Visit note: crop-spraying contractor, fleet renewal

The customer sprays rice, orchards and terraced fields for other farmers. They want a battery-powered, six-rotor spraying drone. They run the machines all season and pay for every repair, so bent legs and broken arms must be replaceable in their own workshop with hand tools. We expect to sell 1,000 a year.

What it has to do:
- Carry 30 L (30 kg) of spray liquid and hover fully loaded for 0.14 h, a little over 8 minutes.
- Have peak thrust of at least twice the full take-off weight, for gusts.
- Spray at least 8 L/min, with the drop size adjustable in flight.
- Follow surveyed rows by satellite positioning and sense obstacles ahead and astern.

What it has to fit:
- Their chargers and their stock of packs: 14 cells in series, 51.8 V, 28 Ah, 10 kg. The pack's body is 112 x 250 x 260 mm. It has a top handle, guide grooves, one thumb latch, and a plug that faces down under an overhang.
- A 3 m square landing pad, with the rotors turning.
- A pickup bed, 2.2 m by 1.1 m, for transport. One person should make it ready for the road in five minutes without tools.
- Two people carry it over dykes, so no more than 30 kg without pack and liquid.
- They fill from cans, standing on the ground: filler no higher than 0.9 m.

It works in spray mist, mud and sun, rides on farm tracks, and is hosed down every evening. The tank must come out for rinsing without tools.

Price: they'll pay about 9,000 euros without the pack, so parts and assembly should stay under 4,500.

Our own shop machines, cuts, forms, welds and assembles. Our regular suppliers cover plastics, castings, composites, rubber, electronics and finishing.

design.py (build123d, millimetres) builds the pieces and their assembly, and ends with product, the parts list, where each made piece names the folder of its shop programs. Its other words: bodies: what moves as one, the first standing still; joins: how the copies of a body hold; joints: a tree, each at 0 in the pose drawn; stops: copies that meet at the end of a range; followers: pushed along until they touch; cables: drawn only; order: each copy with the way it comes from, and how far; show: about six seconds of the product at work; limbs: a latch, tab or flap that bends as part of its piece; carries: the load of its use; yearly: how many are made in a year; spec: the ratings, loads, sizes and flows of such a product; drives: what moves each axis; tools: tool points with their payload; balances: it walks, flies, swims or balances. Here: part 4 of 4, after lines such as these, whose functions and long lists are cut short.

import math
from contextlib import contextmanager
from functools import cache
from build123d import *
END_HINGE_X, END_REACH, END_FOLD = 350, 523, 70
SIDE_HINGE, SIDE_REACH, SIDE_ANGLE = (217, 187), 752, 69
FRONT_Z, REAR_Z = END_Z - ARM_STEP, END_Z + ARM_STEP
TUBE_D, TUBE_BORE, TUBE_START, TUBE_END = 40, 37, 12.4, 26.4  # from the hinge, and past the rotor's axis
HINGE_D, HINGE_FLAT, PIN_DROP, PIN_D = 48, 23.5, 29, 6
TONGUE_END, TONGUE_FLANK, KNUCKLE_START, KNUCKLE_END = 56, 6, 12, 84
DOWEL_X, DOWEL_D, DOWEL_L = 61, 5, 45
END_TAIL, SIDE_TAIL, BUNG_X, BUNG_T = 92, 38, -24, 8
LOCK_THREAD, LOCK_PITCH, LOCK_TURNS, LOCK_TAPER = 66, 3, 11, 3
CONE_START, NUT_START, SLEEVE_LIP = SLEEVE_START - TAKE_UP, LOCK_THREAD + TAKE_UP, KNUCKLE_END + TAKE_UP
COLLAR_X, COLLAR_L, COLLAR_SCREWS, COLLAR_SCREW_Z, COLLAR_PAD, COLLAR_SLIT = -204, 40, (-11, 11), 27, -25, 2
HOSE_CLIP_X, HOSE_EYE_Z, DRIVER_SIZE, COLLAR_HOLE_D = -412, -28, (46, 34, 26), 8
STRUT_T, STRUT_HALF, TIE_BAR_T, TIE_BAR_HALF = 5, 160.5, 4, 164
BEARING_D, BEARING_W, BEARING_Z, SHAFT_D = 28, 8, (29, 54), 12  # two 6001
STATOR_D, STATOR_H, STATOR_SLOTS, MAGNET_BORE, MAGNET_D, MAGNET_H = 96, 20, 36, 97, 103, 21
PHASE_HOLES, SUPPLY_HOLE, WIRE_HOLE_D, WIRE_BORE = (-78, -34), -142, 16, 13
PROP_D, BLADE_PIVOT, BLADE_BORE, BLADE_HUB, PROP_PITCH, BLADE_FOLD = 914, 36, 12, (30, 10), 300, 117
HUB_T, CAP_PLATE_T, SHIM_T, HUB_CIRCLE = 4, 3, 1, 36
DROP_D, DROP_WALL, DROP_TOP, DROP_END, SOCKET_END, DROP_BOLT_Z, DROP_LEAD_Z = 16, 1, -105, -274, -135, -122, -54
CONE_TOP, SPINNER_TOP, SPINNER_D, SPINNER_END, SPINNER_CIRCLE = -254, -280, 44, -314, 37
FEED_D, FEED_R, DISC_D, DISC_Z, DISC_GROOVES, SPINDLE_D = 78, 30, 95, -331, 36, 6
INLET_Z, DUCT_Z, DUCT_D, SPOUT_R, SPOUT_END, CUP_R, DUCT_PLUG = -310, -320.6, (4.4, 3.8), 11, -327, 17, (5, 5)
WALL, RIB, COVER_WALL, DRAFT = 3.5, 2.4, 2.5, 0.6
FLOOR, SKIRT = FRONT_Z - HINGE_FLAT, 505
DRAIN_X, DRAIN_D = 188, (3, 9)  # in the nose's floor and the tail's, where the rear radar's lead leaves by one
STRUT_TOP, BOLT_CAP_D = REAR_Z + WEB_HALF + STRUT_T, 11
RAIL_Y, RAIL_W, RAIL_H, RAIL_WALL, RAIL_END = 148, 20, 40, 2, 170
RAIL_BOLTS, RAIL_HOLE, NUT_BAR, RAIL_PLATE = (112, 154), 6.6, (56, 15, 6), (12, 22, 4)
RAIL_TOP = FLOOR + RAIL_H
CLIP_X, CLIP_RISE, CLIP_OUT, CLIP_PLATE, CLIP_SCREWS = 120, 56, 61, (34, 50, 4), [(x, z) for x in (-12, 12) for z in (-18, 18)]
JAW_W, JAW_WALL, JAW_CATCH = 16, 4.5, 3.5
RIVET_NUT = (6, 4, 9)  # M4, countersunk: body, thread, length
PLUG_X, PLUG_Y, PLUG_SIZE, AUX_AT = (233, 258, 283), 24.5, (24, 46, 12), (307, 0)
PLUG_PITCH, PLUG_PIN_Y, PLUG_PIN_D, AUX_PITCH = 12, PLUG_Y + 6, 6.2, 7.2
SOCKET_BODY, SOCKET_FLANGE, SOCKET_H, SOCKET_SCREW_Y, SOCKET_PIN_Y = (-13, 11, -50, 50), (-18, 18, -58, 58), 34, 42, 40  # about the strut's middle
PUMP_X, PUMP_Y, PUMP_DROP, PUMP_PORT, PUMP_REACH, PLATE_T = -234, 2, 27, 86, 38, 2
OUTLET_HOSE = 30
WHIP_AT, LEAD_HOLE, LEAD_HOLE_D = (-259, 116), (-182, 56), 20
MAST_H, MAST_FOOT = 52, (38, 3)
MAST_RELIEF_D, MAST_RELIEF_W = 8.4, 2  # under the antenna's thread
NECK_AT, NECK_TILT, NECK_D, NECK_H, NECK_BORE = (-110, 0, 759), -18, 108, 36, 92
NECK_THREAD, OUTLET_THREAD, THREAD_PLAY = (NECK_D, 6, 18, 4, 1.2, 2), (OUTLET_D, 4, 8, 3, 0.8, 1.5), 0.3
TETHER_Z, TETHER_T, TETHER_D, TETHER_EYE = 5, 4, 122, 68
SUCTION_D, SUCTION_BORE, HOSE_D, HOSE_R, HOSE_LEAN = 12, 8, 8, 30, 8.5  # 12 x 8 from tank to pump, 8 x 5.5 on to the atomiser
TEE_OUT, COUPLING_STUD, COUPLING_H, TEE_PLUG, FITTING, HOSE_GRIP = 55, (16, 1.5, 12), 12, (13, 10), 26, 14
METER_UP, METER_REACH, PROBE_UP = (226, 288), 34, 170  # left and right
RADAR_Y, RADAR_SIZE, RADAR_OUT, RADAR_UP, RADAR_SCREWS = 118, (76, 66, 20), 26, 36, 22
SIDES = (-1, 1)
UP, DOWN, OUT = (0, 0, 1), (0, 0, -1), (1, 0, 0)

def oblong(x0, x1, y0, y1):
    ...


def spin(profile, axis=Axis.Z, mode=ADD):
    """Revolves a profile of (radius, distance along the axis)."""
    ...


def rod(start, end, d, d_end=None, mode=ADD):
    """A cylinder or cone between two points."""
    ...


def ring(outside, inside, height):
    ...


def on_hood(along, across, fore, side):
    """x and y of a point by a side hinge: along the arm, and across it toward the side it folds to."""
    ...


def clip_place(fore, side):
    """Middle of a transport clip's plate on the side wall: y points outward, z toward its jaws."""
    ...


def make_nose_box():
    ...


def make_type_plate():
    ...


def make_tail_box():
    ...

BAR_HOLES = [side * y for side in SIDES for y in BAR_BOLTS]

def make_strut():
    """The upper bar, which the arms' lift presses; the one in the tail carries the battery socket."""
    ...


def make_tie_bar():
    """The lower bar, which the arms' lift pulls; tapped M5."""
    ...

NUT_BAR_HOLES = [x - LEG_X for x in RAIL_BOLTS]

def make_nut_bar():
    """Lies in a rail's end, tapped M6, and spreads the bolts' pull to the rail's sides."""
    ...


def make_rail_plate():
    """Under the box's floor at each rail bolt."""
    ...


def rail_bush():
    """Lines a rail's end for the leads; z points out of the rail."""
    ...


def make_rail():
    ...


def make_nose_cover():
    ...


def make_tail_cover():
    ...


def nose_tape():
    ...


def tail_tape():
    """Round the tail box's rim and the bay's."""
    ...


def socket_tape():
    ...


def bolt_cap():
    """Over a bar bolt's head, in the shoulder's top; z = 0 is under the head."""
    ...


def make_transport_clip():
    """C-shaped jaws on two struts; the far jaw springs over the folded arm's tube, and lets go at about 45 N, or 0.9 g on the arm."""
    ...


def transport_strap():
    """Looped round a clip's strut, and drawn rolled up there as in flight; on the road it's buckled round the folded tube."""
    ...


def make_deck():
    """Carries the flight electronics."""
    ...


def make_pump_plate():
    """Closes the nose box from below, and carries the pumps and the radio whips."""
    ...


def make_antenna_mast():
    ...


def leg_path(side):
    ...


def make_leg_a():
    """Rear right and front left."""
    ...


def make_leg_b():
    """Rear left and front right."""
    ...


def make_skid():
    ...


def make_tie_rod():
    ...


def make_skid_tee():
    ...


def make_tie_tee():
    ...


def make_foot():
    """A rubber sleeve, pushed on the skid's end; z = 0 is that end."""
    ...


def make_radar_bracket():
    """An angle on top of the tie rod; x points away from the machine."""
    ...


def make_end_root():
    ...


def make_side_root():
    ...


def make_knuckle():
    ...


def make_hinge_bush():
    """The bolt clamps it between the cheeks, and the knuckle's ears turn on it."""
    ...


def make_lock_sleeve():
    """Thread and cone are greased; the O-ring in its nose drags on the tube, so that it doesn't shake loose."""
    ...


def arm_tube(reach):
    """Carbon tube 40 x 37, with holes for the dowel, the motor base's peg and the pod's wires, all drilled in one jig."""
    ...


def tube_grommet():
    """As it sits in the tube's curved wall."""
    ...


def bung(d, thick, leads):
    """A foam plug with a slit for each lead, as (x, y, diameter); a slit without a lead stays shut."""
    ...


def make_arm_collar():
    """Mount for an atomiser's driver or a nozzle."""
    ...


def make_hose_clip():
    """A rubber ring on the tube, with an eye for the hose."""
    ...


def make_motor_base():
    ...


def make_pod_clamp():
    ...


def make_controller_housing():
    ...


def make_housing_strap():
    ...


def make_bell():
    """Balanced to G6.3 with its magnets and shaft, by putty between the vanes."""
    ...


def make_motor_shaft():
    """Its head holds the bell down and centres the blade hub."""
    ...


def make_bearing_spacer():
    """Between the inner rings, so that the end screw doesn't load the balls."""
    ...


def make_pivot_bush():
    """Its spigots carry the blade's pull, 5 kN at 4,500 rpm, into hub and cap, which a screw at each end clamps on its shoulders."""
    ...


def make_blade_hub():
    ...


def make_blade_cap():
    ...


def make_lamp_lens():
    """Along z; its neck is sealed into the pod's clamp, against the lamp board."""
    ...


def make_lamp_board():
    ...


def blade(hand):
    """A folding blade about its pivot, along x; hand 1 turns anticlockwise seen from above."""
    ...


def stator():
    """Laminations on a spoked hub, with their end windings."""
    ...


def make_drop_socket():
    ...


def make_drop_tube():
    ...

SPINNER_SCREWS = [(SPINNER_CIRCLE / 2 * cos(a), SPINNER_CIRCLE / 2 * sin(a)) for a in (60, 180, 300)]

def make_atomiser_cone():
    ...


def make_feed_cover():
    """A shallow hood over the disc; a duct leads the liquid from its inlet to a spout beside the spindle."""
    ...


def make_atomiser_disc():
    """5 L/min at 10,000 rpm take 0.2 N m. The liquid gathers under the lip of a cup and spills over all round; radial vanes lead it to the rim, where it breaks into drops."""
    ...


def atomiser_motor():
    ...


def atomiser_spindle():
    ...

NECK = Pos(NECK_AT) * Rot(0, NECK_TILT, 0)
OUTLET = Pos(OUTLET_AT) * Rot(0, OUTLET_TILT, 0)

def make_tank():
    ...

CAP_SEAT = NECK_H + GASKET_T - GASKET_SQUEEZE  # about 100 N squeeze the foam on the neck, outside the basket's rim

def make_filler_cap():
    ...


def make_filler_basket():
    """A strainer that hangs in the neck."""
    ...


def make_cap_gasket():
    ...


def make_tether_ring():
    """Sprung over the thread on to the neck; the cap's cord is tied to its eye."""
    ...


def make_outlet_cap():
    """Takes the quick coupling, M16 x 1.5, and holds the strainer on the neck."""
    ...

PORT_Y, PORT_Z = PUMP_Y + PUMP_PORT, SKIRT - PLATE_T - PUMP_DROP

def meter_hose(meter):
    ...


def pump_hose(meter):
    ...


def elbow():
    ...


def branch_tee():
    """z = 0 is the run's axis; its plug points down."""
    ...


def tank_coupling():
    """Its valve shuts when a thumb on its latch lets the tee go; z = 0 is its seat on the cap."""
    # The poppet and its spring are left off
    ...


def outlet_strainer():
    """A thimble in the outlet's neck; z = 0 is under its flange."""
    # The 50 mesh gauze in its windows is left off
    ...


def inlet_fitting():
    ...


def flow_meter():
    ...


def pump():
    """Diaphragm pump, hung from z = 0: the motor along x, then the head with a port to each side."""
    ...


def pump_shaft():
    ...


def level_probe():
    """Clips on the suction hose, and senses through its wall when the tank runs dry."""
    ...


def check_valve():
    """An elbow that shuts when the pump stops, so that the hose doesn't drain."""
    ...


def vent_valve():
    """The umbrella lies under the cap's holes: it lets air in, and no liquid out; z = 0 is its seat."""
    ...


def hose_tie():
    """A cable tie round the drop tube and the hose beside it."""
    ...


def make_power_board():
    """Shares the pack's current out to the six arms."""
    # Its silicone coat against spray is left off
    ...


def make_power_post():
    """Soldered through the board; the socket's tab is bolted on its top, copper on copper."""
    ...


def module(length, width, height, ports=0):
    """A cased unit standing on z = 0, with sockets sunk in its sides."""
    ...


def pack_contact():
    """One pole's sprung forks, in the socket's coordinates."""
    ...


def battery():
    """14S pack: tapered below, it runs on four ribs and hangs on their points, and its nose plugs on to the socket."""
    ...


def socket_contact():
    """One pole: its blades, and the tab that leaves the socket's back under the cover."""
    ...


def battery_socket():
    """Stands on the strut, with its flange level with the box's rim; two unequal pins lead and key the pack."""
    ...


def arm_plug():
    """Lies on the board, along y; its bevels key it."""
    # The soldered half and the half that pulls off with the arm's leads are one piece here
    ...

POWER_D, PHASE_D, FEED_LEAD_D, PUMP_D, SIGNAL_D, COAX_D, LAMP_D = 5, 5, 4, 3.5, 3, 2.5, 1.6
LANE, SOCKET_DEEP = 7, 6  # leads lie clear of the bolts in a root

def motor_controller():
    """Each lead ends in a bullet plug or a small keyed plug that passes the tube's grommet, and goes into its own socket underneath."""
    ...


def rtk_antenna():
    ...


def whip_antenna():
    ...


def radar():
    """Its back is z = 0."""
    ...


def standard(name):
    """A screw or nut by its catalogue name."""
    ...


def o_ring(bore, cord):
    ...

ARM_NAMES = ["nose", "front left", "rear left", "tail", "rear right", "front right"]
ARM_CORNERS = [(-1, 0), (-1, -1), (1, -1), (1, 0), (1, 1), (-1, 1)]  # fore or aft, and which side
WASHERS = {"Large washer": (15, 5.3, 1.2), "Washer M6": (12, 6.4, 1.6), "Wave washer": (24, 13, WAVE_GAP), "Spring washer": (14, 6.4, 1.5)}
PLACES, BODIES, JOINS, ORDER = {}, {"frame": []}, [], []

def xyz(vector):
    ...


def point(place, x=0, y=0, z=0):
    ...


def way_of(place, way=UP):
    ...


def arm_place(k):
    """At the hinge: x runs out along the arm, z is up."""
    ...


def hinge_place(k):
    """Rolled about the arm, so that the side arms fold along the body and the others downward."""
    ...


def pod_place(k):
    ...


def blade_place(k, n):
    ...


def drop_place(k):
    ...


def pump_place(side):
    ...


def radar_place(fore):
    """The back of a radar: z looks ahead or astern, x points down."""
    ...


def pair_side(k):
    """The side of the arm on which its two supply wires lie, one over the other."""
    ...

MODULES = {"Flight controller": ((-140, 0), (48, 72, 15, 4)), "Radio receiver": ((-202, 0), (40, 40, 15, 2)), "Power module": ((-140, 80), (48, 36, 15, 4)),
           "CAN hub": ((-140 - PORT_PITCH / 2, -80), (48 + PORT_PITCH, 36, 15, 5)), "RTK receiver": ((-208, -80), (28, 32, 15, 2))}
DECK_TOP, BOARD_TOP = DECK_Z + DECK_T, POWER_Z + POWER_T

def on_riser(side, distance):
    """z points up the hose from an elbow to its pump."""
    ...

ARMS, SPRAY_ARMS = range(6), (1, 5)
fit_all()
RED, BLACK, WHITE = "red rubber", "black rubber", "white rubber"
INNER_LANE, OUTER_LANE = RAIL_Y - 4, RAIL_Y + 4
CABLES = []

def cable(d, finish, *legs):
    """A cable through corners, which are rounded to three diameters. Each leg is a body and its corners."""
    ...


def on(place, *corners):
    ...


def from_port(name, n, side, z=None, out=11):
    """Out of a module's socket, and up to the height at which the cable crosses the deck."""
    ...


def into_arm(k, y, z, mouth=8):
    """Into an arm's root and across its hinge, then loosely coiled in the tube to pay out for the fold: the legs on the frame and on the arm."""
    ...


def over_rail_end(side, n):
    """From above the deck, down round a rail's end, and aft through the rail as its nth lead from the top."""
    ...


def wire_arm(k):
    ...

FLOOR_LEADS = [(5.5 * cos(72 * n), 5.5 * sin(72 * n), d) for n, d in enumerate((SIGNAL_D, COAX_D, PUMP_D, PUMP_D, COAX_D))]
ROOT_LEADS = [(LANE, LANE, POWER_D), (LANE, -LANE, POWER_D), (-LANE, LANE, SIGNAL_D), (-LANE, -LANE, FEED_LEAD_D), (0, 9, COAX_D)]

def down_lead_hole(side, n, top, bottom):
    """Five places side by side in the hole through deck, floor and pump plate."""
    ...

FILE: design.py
def wire_sprayer(k):
    """Pump, atomiser, their hose, and the antennas of one side."""
    side, pod, drop, arm = ARM_CORNERS[k][1], pod_place(k), drop_place(k), f"{ARM_NAMES[k]} arm"
    right = side > 0
    to_pump = down_lead_hole(side, 2, 606 - 5 * right, PORT_Z)
    cable(PUMP_D, BLACK, ["frame", *from_port("Power module", 1 + (not right), 1, to_pump[0][2]), *to_pump, (PUMP_X + 24.5, *to_pump[1][1:])])
    frame, tube = into_arm(k, -pair_side(k) * LANE, -LANE, 8)
    start = from_port("Power module", 0, side, 612 - 18 * right, 13) + [(-208, side * 108, 612 - 18 * right), (-208, side * 112, FRONT_Z + 9)]
    cable(FEED_LEAD_D, BLACK, ["frame", *start], frame, tube, [arm, *on(pod, (-280, 0, -8), (COLLAR_X, 0, -8), (COLLAR_X, 0, COLLAR_PAD))])
    cable(SIGNAL_D, BLACK, [arm, *on(pod, (COLLAR_X + DRIVER_SIZE[0] / 2, 0, -40), (-60, 0, -40)),
                            *on(drop, (0, 26, -66), (44, 22, -84), (44, 0, DROP_LEAD_Z), (-4, 0, DROP_LEAD_Z), (-4, 0, SPINNER_TOP))])
    valve = PUMP_X - PUMP_REACH - OUTLET_HOSE - FITTING + 2 * HOSE_GRIP
    outlet = [(valve, side * (PORT_Y + out), PORT_Z) for out in (FITTING - HOSE_GRIP, 62)]
    cable(HOSE_D, "clear", ["frame", *outlet, (-205, side * 212, 492)],
          [arm, *on(arm_place(k), (130, 0, -40)), *on(pod, (HOSE_CLIP_X - 60, 0, HOSE_EYE_Z), (HOSE_CLIP_X + 40, 0, HOSE_EYE_Z), (-210, 0, -70)),
           *on(drop, (-40, 24, -92), (FEED_R, 16, -140), (FEED_R, 0, -220), (FEED_R, 0, INLET_Z + 20 - HOSE_GRIP))])
    mast = arm_place(k) * Pos(0, 0, HINGE_FLAT + WALL)
    start = from_port("RTK receiver", 1, 1, 618) + [(-192, 96, 596)] if right else from_port("RTK receiver", 1, -1)
    cable(COAX_D, BLACK, ["frame", *start, *on(arm_place(k), (-SIDE_TAIL - 20, 0, 9), (0, 0, 9)), point(mast, z=MAST_H + 10)])
    to_whip = down_lead_hole(side, 1, 578, SKIRT + 2)
    cable(COAX_D, BLACK, ["frame", *from_port("Radio receiver", 1, side, 578), *to_whip, (-232, side * WHIP_AT[1], SKIRT + 2),
                          (-244, side * WHIP_AT[1], SKIRT + 5.5), (WHIP_AT[0] + 3, side * WHIP_AT[1], SKIRT + 5.5)])


def down_leg(fore):
    """Tied along the right leg, and across to the radar."""
    knee, top = leg_path(1)[1:3]
    gland = point(radar_place(fore), -RADAR_SIZE[1] / 2 - 12, 0, 10)
    return [(fore * knee.X, knee.Y - 14, knee.Z + 30), (fore * knee.X, knee.Y - 14, knee.Z), (fore * top.X, top.Y - 14, top.Z + 10), gland + Vector(0, 0, 22), gland]


def wire_body():
    for pole, colour in zip(SIDES, (BLACK, RED)):
        x, y, up = AUX_AT[0], AUX_AT[1] + pole * AUX_PITCH / 2, pole * 1.8
        route = [(x, y, BOARD_TOP), (x, y, 646 - up), (280, 58 + up, 640), (256, 80 + up, 632.5), (226 - up, 80 + up, 632.5), (226 - up, 130 + up, 632.5), (204 - up, 138, 622),
                 (198 - up, INNER_LANE, 548 + up), (-RAIL_END - 18 + up, INNER_LANE, 548 + up), (-RAIL_END - 18 + up, INNER_LANE - 10, 590 - up)]
        cable(PUMP_D, colour, ["frame", *route, *[(x + up, y, z) for x, y, z in from_port("Power module", 3, 1, 590 - up, 14)[::-1]]])
    for name, port, side in (("Power module", 3, 1), ("CAN hub", 4, -1)):
        cable(SIGNAL_D, WHITE, ["frame", *from_port("Flight controller", 3, side), *from_port(name, port, -side)])
    cable(SIGNAL_D, BLACK, ["frame", *from_port("Power module", 1, -1, 618, 6), *from_port("CAN hub", 1, -1, 618)[::-1]])
    cable(COAX_D, WHITE, ["frame", *from_port("Radio receiver", 0, -1, 596), *from_port("CAN hub", 3, 1, 596, 6)[::-1]])
    cable(COAX_D, WHITE, ["frame", *from_port("RTK receiver", 0, -1, 580), *from_port("CAN hub", 0, -1, 580)[::-1]])
    for side, up, port in zip(SIDES, METER_UP, (from_port("CAN hub", 0, 1, 576, 6), from_port("CAN hub", 1, 1, 602, 6))):
        meter = point(on_riser(side, up), -30)
        cable(COAX_D, BLACK, ["frame", *port, *down_lead_hole(side, 3, port[-1][2], 446), (meter.X - 22, meter.Y, meter.Z - 4), meter])
    probe = point(on_riser(-1, PROBE_UP), -20)
    cable(COAX_D, BLACK, ["frame", *from_port("CAN hub", 2, 1, 580, 6), *down_lead_hole(-1, 4, 580, 440), (probe.X - 34, probe.Y + 10, probe.Z + 30), (probe.X - 20, probe.Y, probe.Z - 3), probe])
    cable(SIGNAL_D, BLACK, ["frame", *from_port("CAN hub", 2, -1, 624), *down_lead_hole(1, 0, 624, 480), *down_leg(-1)])
    cable(SIGNAL_D, BLACK, ["frame", *from_port("CAN hub", 3, -1, 598), (-140, 100, 598), *over_rail_end(1, 1)[:2], (RAIL_END + 2, INNER_LANE, RAIL_TOP - 8), (DRAIN_X, RAIL_Y, RAIL_TOP - 8),
                            (DRAIN_X, RAIL_Y, 480), (150, 128, 456), *down_leg(1)[1:]])
    cable(COAX_D, WHITE, ["frame", *from_port("CAN hub", 4, -1, 592), *over_rail_end(-1, 2), (200, -137, 632), (224, -132, 632), (224, -20, 632), (224, -20, STRUT_TOP)])
    eye = TETHER_Z + TETHER_T / 2
    cable(4, BLACK, ["frame", *on(NECK, (-TETHER_EYE, 0, eye), (-TETHER_EYE, 0, eye + 8), (-88, 4, 32), (-76, 10, CAP_SEAT + 12))],
          ["cap", *on(NECK, (-50, 10, CAP_SEAT + 8), (-9, 0, CAP_SEAT + 8))])  # the cap's tether


for k in ARMS:
    wire_arm(k)
for k in SPRAY_ARMS:
    wire_sprayer(k)
wire_body()


# ================================================================ joints
def side_fold(fore):
    """From open to lying in its clip, which stands on the other box."""
    pin = on_hood(0, PIN_DROP, fore, 1)
    jaws = point(clip_place(-fore, 1), 0, CLIP_OUT, CLIP_RISE)
    run, out = abs(jaws.X - pin[0]), jaws.Y - pin[1]
    return round(180 - SIDE_ANGLE - math.degrees(math.atan2(out, run) - math.asin(PIN_DROP / math.hypot(run, out))), 2)


def hinge(name, on, moves, place, way=UP, **more):
    return {"name": name, "type": "hinge", "on": on, "moves": moves, "at": xyz(place.position), "axis": xyz(way_of(place, way)), **more}


def blades_folded(k):
    """Both blades in line with the arm, pointing outward."""
    return {f"{ARM_NAMES[k]} blade {n + 1}": 180 * n - 90 for n in (0, 1)}


def before_fold(k):
    """The rear arms fold first, over the front ones; those then fold back beneath them."""
    fore, side = ARM_CORNERS[k]
    first = {f"{ARM_NAMES[k]} sleeve": 360 * LOCK_TURNS}
    if side:
        front, rear = ARM_CORNERS.index((-1, side)), ARM_CORNERS.index((1, side))
        first |= blades_folded(front) | blades_folded(rear)
        if fore < 0:
            first |= {f"{ARM_NAMES[rear]} sleeve": 360 * LOCK_TURNS, f"{ARM_NAMES[rear]} fold": side_fold(1)}
    return first


JOINTS, STOPS, DRIVES, LIMBS, FOLLOWERS = [], [], [], [], []
for k, (name, (fore, side)) in enumerate(zip(ARM_NAMES, ARM_CORNERS)):
    n = k + 1
    place = hinge_place(k)
    root = f"Side root-{(1, 2, 4, 5).index(k) + 1}" if side else f"End root-{k // 3 + 1}"
    fold = side_fold(fore) if side else END_FOLD
    JOINTS.append(hinge(f"{name} fold", "frame", f"{name} arm", place * Pos(0, 0, -PIN_DROP), (0, 1, 0), range=[0, fold], after=before_fold(k), holds_by=[f"Lock sleeve-{n}", root]))
    JOINTS.append(hinge(f"{name} sleeve", f"{name} arm", f"{name} sleeve", place * Pos(LOCK_THREAD, 0, 0), OUT, type="screw", pitch=LOCK_PITCH, range=[0, 360 * LOCK_TURNS],
                        comes_out=True))
    JOINTS.append(hinge(f"{name} rotor", f"{name} arm", f"{name} rotor", pod_place(k) * Pos(0, 0, BEARING_Z[1]), DOWN if k % 2 else UP))
    DRIVES.append({"joint": f"{name} rotor", "by": [f"Stator-{n}", f"Magnet ring-{n}"], "rated": 4.8, "peak": 10, "speed": 27000})
    STOPS.append({"joint": f"{name} fold", "at": 0, "between": [f"Knuckle-{n}", root]})
    if side:
        meets = [root.replace("root", "tube"), f"Transport clip-{(fore < 0) * 2 + (side > 0) + 1}"]
        jaw = clip_place(-fore, side) * Pos(0, CLIP_OUT - 20, CLIP_RISE + 8)
        LIMBS.append({"name": f"{name} clip", "of": meets[1], "box": [[-JAW_W, CLIP_OUT - 30, CLIP_RISE + 8], [JAW_W, CLIP_OUT + 30, CLIP_RISE + 30]],
                      "at": xyz(jaw.position), "axis": xyz(way_of(jaw, OUT)), "range": [0, 7.5]})
        FOLLOWERS.append({"joint": f"{name} clip", "between": meets[::-1], "toward": -1})
    STOPS.append({"joint": f"{name} fold", "at": fold, "between": meets if side else [f"Knuckle-{n}", root]})
    for b in (0, 1):
        blade_copy = f"Blade {'CW' if k % 2 else 'CCW'}-{k // 2 * 2 + b + 1}"
        JOINTS.append(hinge(f"{name} blade {b + 1}", f"{name} rotor", f"{name} blade {b + 1}", blade_place(k, b), range=[-BLADE_FOLD, BLADE_FOLD],
                            holds_by=[f"Blade washer-{4 * k + b + 3}", blade_copy]))
for n, (k, side) in enumerate(zip(SPRAY_ARMS, SIDES), 1):
    name, hand = ARM_NAMES[k], "left" if side < 0 else "right"
    JOINTS.append(hinge(f"{name} disc", f"{name} arm", f"{name} disc", drop_place(k) * Pos(0, 0, SPINNER_END)))
    JOINTS.append(hinge(f"{hand} pump", "frame", f"{hand} pump", pump_place(side) * Pos(30, 0, -PUMP_DROP), OUT))
    DRIVES.append({"joint": f"{name} disc", "by": [f"Atomiser motor-{n}", f"Atomiser spindle-{n}"], "rated": 0.22, "peak": 0.4, "speed": 60000})
    DRIVES.append({"joint": f"{hand} pump", "by": [f"Pump-{n}", f"Pump shaft-{n}"], "rated": 0.19, "peak": 0.4, "speed": 18000})
JOINTS.append(hinge("cap", "frame", "cap", NECK * Pos(0, 0, NECK_H), type="screw", pitch=NECK_THREAD[1], range=[0, 1440], comes_out=True))


def spinning(turns, spray=0):
    """The rotors at so many turns, the pumps and discs at theirs."""
    return {**{f"{name} rotor": 360 * turns for name in ARM_NAMES}, **{d["joint"]: 360 * spray for d in DRIVES if "rotor" not in d["joint"]}}


def undone(move):
    return dict.fromkeys(move, 0)


UNLOCK = {f"{name} sleeve": 360 * LOCK_TURNS for name in ARM_NAMES} | blades_folded(1) | blades_folded(2) | blades_folded(4) | blades_folded(5)
FIRST_FOLD = {"nose fold": END_FOLD, "tail fold": END_FOLD, "rear left fold": side_fold(1), "rear right fold": side_fold(1)}
SECOND_FOLD = {"front left fold": side_fold(-1), "front right fold": side_fold(-1)}
SHOW = [{"move": move, "seconds": 0.6} for move in (UNLOCK, FIRST_FOLD, SECOND_FOLD, undone(SECOND_FOLD), undone(FIRST_FOLD), undone(UNLOCK))]
SHOW += [{"move": spinning(1), "light": True, "seconds": 0.9}, {"move": spinning(5, 8), "seconds": 2.5, "steady": True}]


def copies(name, piece):
    return [place * piece for place in PLACES[name]]


def thread(male, d, pitch, start, end):
    return {"male": male, "d": d, "pitch": pitch, "from": xyz(start), "to": xyz(end)}


def made(folder, material, finish, **more):
    return {"folder": folder, "material": material, "finish": finish, **more}


def bought(name, grams, finish="black plastic", **more):
    return {"bought": name, "grams": grams, "finish": finish, **more}


FASTENERS = {
    "Rail bolt": "ISO4762 M6x16", "Bar bolt, thread lock": "ISO4762 M5x45", "Root bolt": "ISO4762 M5x25", "Shoulder bolt": "ISO4762 M5x70",
    "End hinge bolt": "ISO4762 M6x55", "Side hinge bolt": "ISO4762 M6x70",
    "Gear bolt": "ISO7380 M4x35", "Tie bolt": "ISO7380 M4x30", "Radar bolt": "ISO7380 M4x25", "Drop bolt": "ISO4762 M3x30", "Pivot screw, thread lock": "ISO7380 M6x10",
    "Screw M3x10, thread lock": "ISO4762 M3x10", "Collar screw, thread lock": "ISO4762 M3x12", "Screw M4x8, nylon patch": "ISO7380 M4x8",
    "Screw M4x12, nylon patch": "ISO4762 M4x12", "Clamp screw, thread lock": "ISO4762 M4x16", "Hub screw, thread lock": "ISO4762 M4x10",
    "Shaft screw, thread lock": "ISO7380 M5x10", "Post screw, thread lock": "ISO4762 M6x12", "Screw 4.2x16": "TAPPING 4.2x16", "Board screw": "TAPPING 2.9x9.5",
    "Nut M3": "ISO10511 M3", "Nut M4": "ISO10511 M4", "Nut M5": "ISO10511 M5", "Nut M6": "ISO10511 M6", "Whip nut": "ISO4035 M6", "Plate screw": "TAPPING 2.9x6.5",
}


def fastener(name):
    return copies(name, standard(FASTENERS[name]))


def plain_pin(d, z0, z1):
    with BuildPart() as pin:
        rod((0, 0, z0), (0, 0, z1), d)
    return pin.part


def insert(d, length):
    with BuildPart() as part:
        spin(oblong(d / 2, d / 2 + 0.5, -length, 0))
    return part.part


if __name__ == "__main__":
    assembly = Compound(children=[
        *copies("Nose box", make_nose_box()),  # Nose box
        *copies("Rail", make_rail()),  # Rail
        *copies("Rivet nut", ring(*RIVET_NUT)),  # Rivet nut
        *copies("Nut bar", make_nut_bar()),  # Nut bar
        *copies("Rail bush", rail_bush()),  # Rail bush
        *copies("Tail box", make_tail_box()),  # Tail box
        *copies("Rail plate", make_rail_plate()),  # Rail plate
        *fastener("Rail bolt"),  # Rail bolt
        *copies("Large washer", ring(*WASHERS["Large washer"])),  # Large washer
        *fastener("Nut M5"),  # Nut M5
        *copies("Clip insert", insert(4, 4)),  # Clip insert
        *copies("Transport clip", make_transport_clip()),  # Transport clip
        *copies("Transport strap", transport_strap()),  # Transport strap
        *fastener("Screw M4x8, nylon patch"),  # Screw M4x8, nylon patch
        *copies("Type plate", make_type_plate()),  # Type plate
        *fastener("Plate screw"),  # Plate screw
        *copies("Tie bar", make_tie_bar()),  # Tie bar
        *copies("Tie rod", make_tie_rod()),  # Tie rod
        *copies("Tie tee", make_tie_tee()),  # Tie tee
        *copies("Leg B", make_leg_b()),  # Leg B
        *fastener("Gear bolt"),  # Gear bolt
        *fastener("Nut M4"),  # Nut M4
        *fastener("Tie bolt"),  # Tie bolt
        *copies("Leg A", make_leg_a()),  # Leg A
        *copies("Skid", make_skid()),  # Skid
        *copies("Skid tee", make_skid_tee()),  # Skid tee
        *copies("Foot", make_foot()),  # Foot
        *copies("Radar bracket", make_radar_bracket()),  # Radar bracket
        *fastener("Radar bolt"),  # Radar bolt
        *copies("Radar", radar()),  # Radar
        *copies("End root", make_end_root()),  # End root
        *copies("Root bung", bung(TUBE_D + 1.2, BUNG_T, ROOT_LEADS)),  # Root bung
        *fastener("Root bolt"),  # Root bolt
        *copies("Knuckle", make_knuckle()),  # Knuckle
        *copies("End tube", arm_tube(END_REACH)),  # End tube
        *copies("Tube dowel", plain_pin(DOWEL_D, 0, DOWEL_L)),  # Tube dowel
        *copies("Lock sleeve", make_lock_sleeve()),  # Lock sleeve
        *copies("Sleeve ring", o_ring(40, 2.5)),  # Sleeve ring
        *copies("Motor base", make_motor_base()),  # Motor base
        *copies("Phase bush", ring(WIRE_HOLE_D + 0.3, WIRE_BORE, 9)),  # Phase bush
        *copies("Bearing outer", ring(BEARING_D, 17.2, BEARING_W)),  # Bearing outer
        *copies("Bearing inner", ring(17.1, SHAFT_D, BEARING_W)),  # Bearing inner
        *copies("Bearing spacer", make_bearing_spacer()),  # Bearing spacer
        *copies("Stator", stator()),  # Stator
        *copies("Bell", make_bell()),  # Bell
        *copies("Magnet ring", ring(MAGNET_D, MAGNET_BORE, MAGNET_H)),  # Magnet ring
        *copies("Motor shaft", make_motor_shaft()),  # Motor shaft
        *fastener("Shaft screw, thread lock"),  # Shaft screw, thread lock
        *copies("Lamp board", make_lamp_board()),  # Lamp board
        *copies("Lamp lens", make_lamp_lens()),  # Lamp lens
        *copies("Pod clamp", make_pod_clamp()),  # Pod clamp
        *fastener("Clamp screw, thread lock"),  # Clamp screw, thread lock
        *copies("Tube grommet", tube_grommet()),  # Tube grommet
        *copies("Controller housing", make_controller_housing()),  # Controller housing
        *copies("Motor controller", motor_controller()),  # Motor controller
        *copies("Housing strap", make_housing_strap()),  # Housing strap
        *fastener("Screw M3x10, thread lock"),  # Screw M3x10, thread lock
        *copies("Hinge bush", make_hinge_bush()),  # Hinge bush
        *fastener("End hinge bolt"),  # End hinge bolt
        *fastener("Nut M6"),  # Nut M6
        *copies("Side root", make_side_root()),  # Side root
        *copies("Side tube", arm_tube(SIDE_REACH)),  # Side tube
        *copies("Hose clip", make_hose_clip()),  # Hose clip
        *copies("Arm collar", make_arm_collar()),  # Arm collar
        *fastener("Collar screw, thread lock"),  # Collar screw, thread lock
        *copies("Lead bush", ring(COLLAR_HOLE_D + 0.2, FEED_LEAD_D + 1, 8)),  # Lead bush
        *copies("Washer M6", ring(*WASHERS["Washer M6"])),  # Washer M6
        *fastener("Side hinge bolt"),  # Side hinge bolt
        *fastener("Bar bolt, thread lock"),  # Bar bolt, thread lock
        *copies("Bolt cap", bolt_cap()),  # Bolt cap
        *copies("Floor bung", bung(LEAD_HOLE_D + 1, BUNG_T, FLOOR_LEADS)),  # Floor bung
        *copies("Deck", make_deck()),  # Deck
        *fastener("Screw 4.2x16"),  # Screw 4.2x16
        *copies("Flight controller", module(*MODULES["Flight controller"][1])),  # Flight controller
        *copies("Radio receiver", module(*MODULES["Radio receiver"][1])),  # Radio receiver
        *copies("Power module", module(*MODULES["Power module"][1])),  # Power module
        *copies("CAN hub", module(*MODULES["CAN hub"][1])),  # CAN hub
        *copies("RTK receiver", module(*MODULES["RTK receiver"][1])),  # RTK receiver
        *copies("Power board", make_power_board()),  # Power board
        *copies("Arm plug", arm_plug()),  # Arm plug
        *copies("Power post", make_power_post()),  # Power post
        *copies("Spring washer", ring(*WASHERS["Spring washer"])),  # Spring washer
        *fastener("Post screw, thread lock"),  # Post screw, thread lock
        *fastener("Board screw"),  # Board screw
        *copies("Strut", make_strut()),  # Strut
        *copies("Pump plate", make_pump_plate()),  # Pump plate
        *copies("Radio whip", whip_antenna()),  # Radio whip
        *fastener("Whip nut"),  # Whip nut
        *copies("Pump", pump()),  # Pump
        *copies("Pump shaft", pump_shaft()),  # Pump shaft
        *copies("Atomiser driver", module(*DRIVER_SIZE)),  # Atomiser driver
        *copies("Drop socket", make_drop_socket()),  # Drop socket
        *fastener("Screw M4x12, nylon patch"),  # Screw M4x12, nylon patch
        *copies("Atomiser motor", atomiser_motor()),  # Atomiser motor
        *copies("Atomiser spindle", atomiser_spindle()),  # Atomiser spindle
        *copies("Feed cover", make_feed_cover()),  # Feed cover
        *copies("Duct plug", plain_pin(DUCT_PLUG[0], -DUCT_PLUG[1], 0)),  # Duct plug
        *copies("Inlet insert", insert(6, 8)),  # Inlet insert
        *copies("Inlet fitting", inlet_fitting()),  # Inlet fitting
        *copies("Atomiser cone", make_atomiser_cone()),  # Atomiser cone
        *copies("Drop tube", make_drop_tube()),  # Drop tube
        *copies("Atomiser disc", make_atomiser_disc()),  # Atomiser disc
        *fastener("Drop bolt"),  # Drop bolt
        *fastener("Nut M3"),  # Nut M3
        *copies("Hose tie", hose_tie()),  # Hose tie
        *copies("Nose tape", nose_tape()),  # Nose tape
        *copies("Nose cover", make_nose_cover()),  # Nose cover
        *copies("Coax bush", ring(5.3, COAX_D + 0.1, 4)),  # Coax bush
        *copies("Antenna mast", make_antenna_mast()),  # Antenna mast
        *fastener("Shoulder bolt"),  # Shoulder bolt
        *copies("RTK antenna", rtk_antenna()),  # RTK antenna
        *copies("Tail tape", tail_tape()),  # Tail tape
        *copies("Socket tape", socket_tape()),  # Socket tape
        *copies("Tail cover", make_tail_cover()),  # Tail cover
        *copies("Battery socket", battery_socket()),  # Battery socket
        *copies("Socket contacts", socket_contact()),  # Socket contacts
        *copies("Tank", make_tank()),  # Tank
        *copies("Outlet strainer", outlet_strainer()),  # Outlet strainer
        *copies("Level probe", level_probe()),  # Level probe
        *copies("Outlet ring", o_ring(24, 2)),  # Outlet ring
        *copies("Outlet cap", make_outlet_cap()),  # Outlet cap
        *copies("Tank coupling", tank_coupling()),  # Tank coupling
        *copies("Tee", branch_tee()),  # Tee
        *copies("Short hose", ring(SUCTION_D, SUCTION_BORE, PORT_Y - 2 * (FITTING - HOSE_GRIP))),  # Short hose
        *copies("Elbow", elbow()),  # Elbow
        *copies("Meter hose", meter_hose(METER_UP[0])),  # Meter hose
        *copies("Right meter hose", meter_hose(METER_UP[1])),  # Right meter hose
        *copies("Flow meter", flow_meter()),  # Flow meter
        *copies("Left pump hose", pump_hose(METER_UP[0])),  # Left pump hose
        *copies("Outlet hose", ring(SUCTION_D, SUCTION_BORE, OUTLET_HOSE)),  # Outlet hose
        *copies("Check valve", check_valve()),  # Check valve
        *copies("Right pump hose", pump_hose(METER_UP[1])),  # Right pump hose
        *copies("Tether ring", make_tether_ring()),  # Tether ring
        *copies("Filler basket", make_filler_basket()),  # Filler basket
        *copies("Filler cap", make_filler_cap()),  # Filler cap
        *copies("Cap gasket", make_cap_gasket()),  # Cap gasket
        *copies("Vent valve", vent_valve()),  # Vent valve
        *copies("Battery", battery()),  # Battery
        *copies("Pack contacts", pack_contact()),  # Pack contacts
        *copies("Blade hub", make_blade_hub()),  # Blade hub
        *copies("Pivot bush", make_pivot_bush()),  # Pivot bush
        *copies("Blade washer", ring(28, BLADE_BORE + 0.2, SHIM_T)),  # Blade washer
        *copies("Blade CCW", blade(1)),  # Blade CCW
        *copies("Wave washer", ring(*WASHERS["Wave washer"])),  # Wave washer
        *copies("Blade cap", make_blade_cap()),  # Blade cap
        *fastener("Pivot screw, thread lock"),  # Pivot screw, thread lock
        *fastener("Hub screw, thread lock"),  # Hub screw, thread lock
        *copies("Blade CW", blade(-1)),  # Blade CW
    ])

NYLON, CASTING, TEAL, ANODISED, PAINTED = "PA6-GF30", "aluminium A380", "#00a0b2 plastic", "black anodised", "black paint"
NYLON_BLACK, HOSE = "#26282b plastic", {"finish": "clear", "material": "TPU", "tube": SUCTION_D}
ATOMISER_MOTOR, PUMP = "sealed brushless atomiser motor 52 V 250 W, sensorless", "diaphragm pump with brushless motor and driver 52 V 60 W, 5 L/min, IP67"
MOTOR_KIT, SOCKET = "frameless brushless outrunner motor 9620, 100 rpm/V, 52 V, sensorless", "anti-spark battery socket 60 V, 350 A lasting, 700 A peak"
PACK = "lithium battery 14S 51.8 V 28 Ah, 25 C peak, with protection board, fuse, thermistor and power switch"
PAYLOAD, PEAK_THRUST = 30, 255  # kg in the tank, N at each rotor
FOAM, RUBBER = {"finish": "black rubber", "material": "foam"}, {"finish": "black rubber", "material": "rubber EPDM"}
CARBON = {"finish": "#3b3b3d plastic", "material": "carbon fibre"}

product = {
    "name": "Agricultural spraying hexacopter drone, 30 L",
    "yearly": 1000,
    "balances": True,
    "pieces": {
        "Nose box": made("nose_box", NYLON, NYLON_BLACK),
        "Tail box": made("tail_box", NYLON, NYLON_BLACK),
        "Rail": made("rail", "aluminium 6063-T6", ANODISED),
        "Nut bar": made("nut_bar", "stainless steel 304", "stainless steel", threads=[thread(False, 6, 1, (0, y, 0), (0, y, NUT_BAR[2])) for y in NUT_BAR_HOLES]),
        "Rail plate": made("rail_plate", "aluminium 6061-T6", ANODISED),
        "Strut": made("strut", "aluminium 6061-T6", ANODISED),
        "Tie bar": made("tie_bar", "stainless steel 304", "stainless steel", threads=[thread(False, 5, 0.8, (0, y, 0), (0, y, TIE_BAR_T)) for y in BAR_HOLES]),
        "Type plate": made("type_plate", "aluminium 5052-H32", ANODISED),
        "Nose cover": made("nose_cover", "ASA", TEAL),
        "Tail cover": made("tail_cover", "ASA", TEAL),
        "Transport clip": made("transport_clip", NYLON, NYLON_BLACK),
        "Deck": made("deck", "aluminium 5052-H32", ANODISED),
        "Pump plate": made("pump_plate", "aluminium 5052-H32", ANODISED),
        "Antenna mast": made("antenna_mast", "aluminium 6061-T6", ANODISED, threads=[thread(True, 10, 1, (0, 0, MAST_H + MAST_RELIEF_W), (0, 0, MAST_H + 8))]),
        "Leg A": made("leg_a", "aluminium 6061-T6", ANODISED),
        "Leg B": made("leg_b", "aluminium 6061-T6", ANODISED),
        "Skid": made("skid", "aluminium 6061-T6", ANODISED),
        "Tie rod": made("tie_rod", "aluminium 6061-T6", ANODISED),
        "Skid tee": made("skid_tee", NYLON, NYLON_BLACK),
        "Tie tee": made("tie_tee", NYLON, NYLON_BLACK),
        "Foot": made("foot", "rubber EPDM", "black rubber"),
        "Radar bracket": made("radar_bracket", "aluminium 5052-H32", ANODISED),
        "End root": made("end_root", CASTING, PAINTED),
        "Side root": made("side_root", CASTING, PAINTED),
        "Knuckle": made("knuckle", CASTING, PAINTED, threads=[thread(True, HINGE_D, LOCK_PITCH, (LOCK_THREAD + 1, 0, 0), (KNUCKLE_END, 0, 0))]),
        "Hinge bush": made("hinge_bush", "phosphor bronze", "bronze"),
        "Lock sleeve": made("lock_sleeve", CASTING, PAINTED, threads=[thread(False, HINGE_D, LOCK_PITCH, (0, 0, NUT_START), (0, 0, SLEEVE_LIP))]),
        "Arm collar": made("arm_collar", "aluminium 6063-T6", ANODISED),
        "Hose clip": made("hose_clip", "rubber EPDM", "black rubber"),
        "Motor base": made("motor_base", CASTING, PAINTED),
        "Pod clamp": made("pod_clamp", CASTING, PAINTED),
        "Controller housing": made("controller_housing", CASTING, PAINTED),
        "Housing strap": made("housing_strap", NYLON, NYLON_BLACK),
        "Bell": made("bell", CASTING, PAINTED),
        "Motor shaft": made("motor_shaft", "stainless steel 303", "stainless steel"),
        "Bearing spacer": made("bearing_spacer", "aluminium 6061-T6", "aluminium"),
        "Pivot bush": made("pivot_bush", "stainless steel 303", "stainless steel"),
        "Blade hub": made("blade_hub", "aluminium 7075-T6", ANODISED),
        "Blade cap": made("blade_cap", "aluminium 7075-T6", ANODISED),
        "Lamp lens": made("lamp_lens", "PC", "#e4ecee plastic"),
        "Lamp board": made("lamp_board", "FR4", "white plastic"),
        "Power board": made("power_board", "FR4", "green plastic"),
        "Power post": made("power_post", "copper", "tin"),
        "Drop socket": made("drop_socket", NYLON, NYLON_BLACK),
        "Drop tube": made("drop_tube", "aluminium 6061-T6", ANODISED),
        "Atomiser cone": made("atomiser_cone", "aluminium 6061-T6", ANODISED),
        "Feed cover": made("feed_cover", NYLON, NYLON_BLACK),
        "Atomiser disc": made("atomiser_disc", "acetal (POM)", "#3a3f42 plastic"),
        "Tank": made("tank", "HDPE", "#eef2ee plastic"),
        "Filler cap": made("filler_cap", "PP", NYLON_BLACK),
        "Filler basket": made("filler_basket", "PP", NYLON_BLACK),
        "Cap gasket": made("cap_gasket", "foam", "white rubber"),
        "Tether ring": made("tether_ring", "rubber EPDM", "black rubber"),
        "Outlet cap": made("outlet_cap", "PP", NYLON_BLACK),
        "End tube": bought("carbon fibre tube 40 x 37, 537 long", 150, **CARBON),
        "Side tube": bought("carbon fibre tube 40 x 37, 766 long", 214, **CARBON),
        "Tube dowel": {"bought": "ISO2338 5x45"},
        "Sleeve ring": {"bought": "ORING 40x2.5", "material": "rubber EPDM"},
        "Outlet ring": {"bought": "ORING 24x2", "material": "rubber FKM"},
        "Rivet nut": bought("countersunk rivet nut M4, aluminium", 1, "aluminium", threads=[thread(False, 4, 0.7, (0, 0, 0), (0, 0, RIVET_NUT[2]))]),
        "Clip insert": {"bought": "INSERT M4x4"},
        "Inlet insert": {"bought": "INSERT M6x8"},
        "Bearing outer": {"bought": "BEARING 6001"},
        "Bearing inner": {"bought": "BEARING 6001"},
        "Large washer": bought("washer DIN 9021 M5, stainless", 2, "stainless steel"),
        "Washer M6": {"bought": "ISO7089 M6", "finish": "stainless steel"},
        "Wave washer": bought("wave spring washer 13 x 24 x 0.3, three waves, 1.2 free height, hard stainless", 0.8, "stainless steel"),
        "Spring washer": bought("conical spring washer DIN 6796 M6, stainless", 1.5, "stainless steel"),
        "Duct plug": bought("sealing plug 5 x 5", 0.2, "black rubber", material="rubber FKM"),
        "Stator": bought(MOTOR_KIT, 520, "copper"),
        "Magnet ring": bought(MOTOR_KIT, 150, "steel"),
        "Motor controller": bought("potted FOC motor controller 14S 52 V, 80 A, 150 A peak", 130),
        "Blade CCW": bought("folding propeller blade 36 x 12 inch CCW, carbon nylon", 120, "#6f6660 plastic", material="PA6-GF30"),
        "Blade CW": bought("folding propeller blade 36 x 12 inch CW, carbon nylon", 120, "#6f6660 plastic", material="PA6-GF30"),
        "Blade washer": bought("nylon friction washer 12.2 x 28 x 1", 1, material="PA6"),
        "Atomiser motor": bought(ATOMISER_MOTOR, 115, "black paint", threads=[thread(False, 3, 0.5, (x, y, z), (x, y, z + deep))
                                                                             for x, y in SPINNER_SCREWS for z, deep in ((SPINNER_TOP, -8), (SPINNER_END, 8))]),
        "Atomiser spindle": bought(ATOMISER_MOTOR, 50, "stainless steel", threads=[thread(True, 4, 0.7, (0, 0, DISC_Z - 2.2), (0, 0, DISC_Z - 9))]),
        "Atomiser driver": bought("potted brushless driver 52 V 10 A", 55),
        "Inlet fitting": bought("push-in fitting 8 mm, M6 stud with sealing ring", 6, "stainless steel", threads=[thread(True, 6, 1, (0, 0, 0), (0, 0, -6))]),
        "Pump": bought(PUMP, 310),
        "Pump shaft": bought(PUMP, 78, "steel"),
        "Outlet strainer": bought("thimble strainer 16 x 62, 50 mesh stainless gauze", 4, material="PP"),
        "Tank coupling": bought("self-sealing quick coupling, 10 mm bore, M16 x 1.5 stud with sealing ring", 16, material="PP",
                                threads=[thread(True, *COUPLING_STUD[:2], (0, 0, 0), (0, 0, -COUPLING_STUD[2]))]),
        "Tee": bought("push-in branch tee 12 mm, with a sealed plug for the quick coupling", 26, "#2238b8 plastic"),
        "Elbow": bought("push-in elbow 12 mm", 18, "#2238b8 plastic"),
        "Flow meter": bought("Hall turbine flow meter 5 V, 0.3 to 6 L/min", 35),
        "Short hose": bought("PU hose 12 x 8", 5, **HOSE),
        "Meter hose": bought("PU hose 12 x 8", 13, **HOSE),
        "Left pump hose": bought("PU hose 12 x 8", 9, **HOSE),
        "Right meter hose": bought("PU hose 12 x 8", 18, **HOSE),
        "Right pump hose": bought("PU hose 12 x 8", 5, **HOSE),
        "Outlet hose": bought("PU hose 12 x 8", 2, **HOSE),
        "Check valve": bought("push-in elbow check valve, 12 to 8 mm, opens at 0.3 bar", 18),
        "Level probe": bought("clip-on capacitive liquid sensor 5 V for 12 mm hose", 12),
        "Hose tie": bought("nylon cable tie 3.6", 1, "white plastic", material="PA6"),
        "Transport strap": bought("nylon webbing strap 15 x 300, with sewn eye and cam buckle", 12, material="PA6"),
        "Tube grommet": bought("grommet 13 x 16 x 1.5", 1, **RUBBER),
        "Lead bush": bought("cable bush 5 x 8", 0.3, **RUBBER),
        "Rail bush": bought("open end bush for 40 x 20 x 2 tube", 1, **RUBBER),
        "Bolt cap": bought("sealing cap for an M5 socket head", 0.5, **RUBBER),
        "Root bung": bought("closed-cell foam cable bung 41 x 8, slit for leads", 1, **FOAM),
        "Floor bung": bought("closed-cell foam cable bung 21 x 8, slit for leads", 0.3, **FOAM),
        **{name: bought("self-adhesive closed-cell foam sealing tape 3 x 2", 1, **FOAM) for name in ("Nose tape", "Tail tape", "Socket tape")},
        "Phase bush": bought("cable bush 13 x 16", 1, "black rubber", material="silicone"),
        "Coax bush": bought("cable bush 2.6 x 5.3", 0.1, "black rubber", material="silicone"),

        "Vent valve": bought("umbrella vent valve 16 mm, 4 mm stem", 1, "black rubber", material="rubber FKM"),
        "Flight controller": bought("flight controller 5 V 5 W with gyroscopes, accelerometers and barometer", 90, "dark grey paint"),
        "Radio receiver": bought("radio receiver 2.4 GHz 12 V 3 W", 45),
        "Power module": bought("power module 52 V in; 5 V 3 A, 12 V 3 A and four fused 52 V outlets of 10 A", 75),
        "CAN hub": bought("CAN hub 12 V", 40),
        "RTK receiver": bought("dual-antenna RTK receiver 12 V 2 W", 60),
        "RTK antenna": bought("helix GNSS antenna", 35, threads=[thread(False, 10, 1, (0, 0, 0), (0, 0, 10))]),
        "Radio whip": bought("whip antenna 2.4 GHz, bulkhead mount", 18, threads=[thread(True, 6, 1, (0, 0, 0), (0, 0, 9))]),
        "Radar": bought("obstacle radar 24 GHz 12 V 2 W, IP67", 95, threads=[thread(False, 4, 0.7, (0, y, 0), (0, y, 9)) for y in (-RADAR_SCREWS, RADAR_SCREWS)]),
        "Arm plug": bought("keyed two-pole plug and socket with 6 mm bullets, 80 A lasting, 150 A peak", 24, "#f0b400 plastic"),
        "Battery socket": bought(SOCKET, 110, threads=[thread(False, 4, 0.7, (0, s * SOCKET_SCREW_Y, 0), (0, s * SOCKET_SCREW_Y, 10)) for s in SIDES]),
        "Socket contacts": bought(SOCKET, 55, "brass", material="copper"),
        "Battery": bought(PACK, 9950, "#1e2022 plastic"),
        "Pack contacts": bought(PACK, 25, "brass", material="copper"),
        **{name: {"bought": size, "finish": "stainless steel"} for name, size in FASTENERS.items()},
    },
    "bodies": BODIES,
    "joins": JOINS,
    "joints": JOINTS,
    "stops": STOPS,
    "limbs": LIMBS,
    "followers": FOLLOWERS,
    "drives": DRIVES,
    "tools": [{"on": "Tank-1", "at": [0, 0, RAIL_TOP], "payload_kg": PAYLOAD}],
    "carries": [{"on": ["Tank-1"], "newtons": round(9.81 * PAYLOAD)}],
    # Rails: 51.8 V from the fused pack, 170 A in loaded hover, 300 A lasting, and 630 A for seconds with all six rotors at their peak of 105 A: by the pack's
    #   forks, the socket's blades and tabs, two posts and the power board to six arm plugs, and to an outlet with a 20 A ceramic fuse that breaks 10 kA.
    #   From that outlet two 14 AWG leads feed the power module, which gives 5 V 3 A, 12 V 3 A, and four fused 52 V outlets: 13 A in all.
    # Each rotor motor: three 10 AWG phase leads from its own controller, which has a red and a black 10 AWG lead from its plug and a white signal lead
    #   from the flight controller, and feeds its arm's lamp board with 12 V. 105 A warm such a lead by 2 K a second. The motors are sensorless and have no brakes.
    # Each pump (driver built in, 1.2 A) and each atomiser driver (5 A): a black lead with 52 V and its speed signal from the power module; the driver's lead runs on to its motor.
    # Flight controller: 5 V from the power module. The CAN hub has a black 12 V lead from it, and carries 12 V and the bus to both radars, both flow meters, the level probe,
    #   the pack's data pins, and the radio and RTK receivers, whose coaxial leads run to two whips and two helix antennas.
    # There is no stop button on board: the remote's kill switch stops all drives, and the pack's own switch cuts the supply.
    # The braid round each arm's leads at its hinge, most ties, and the small plugs at the leads' ends are left off
    "cables": CABLES,
    "order": ORDER,
    "show": SHOW,
    "spec": {"grams": 36200, "volts": 51.8, "watts": 8700, "run_hours": 0.14, "use": "outdoor, wet, vehicle", "rpm": 3000,
             "loads": [{"on": f"Motor base-{k + 1}", "newtons": PEAK_THRUST, "way": UP, "at": xyz(pod_place(k).position)} for k in (0, 1, 2)],
             "flows": [{"of": "water", "bar": 0, "in": xyz(point(OUTLET, z=-20)), "out": [PUMP_X + PUMP_REACH - HOSE_GRIP - 3, side * PORT_Y, PORT_Z], "bore": 7} for side in SIDES]},
}
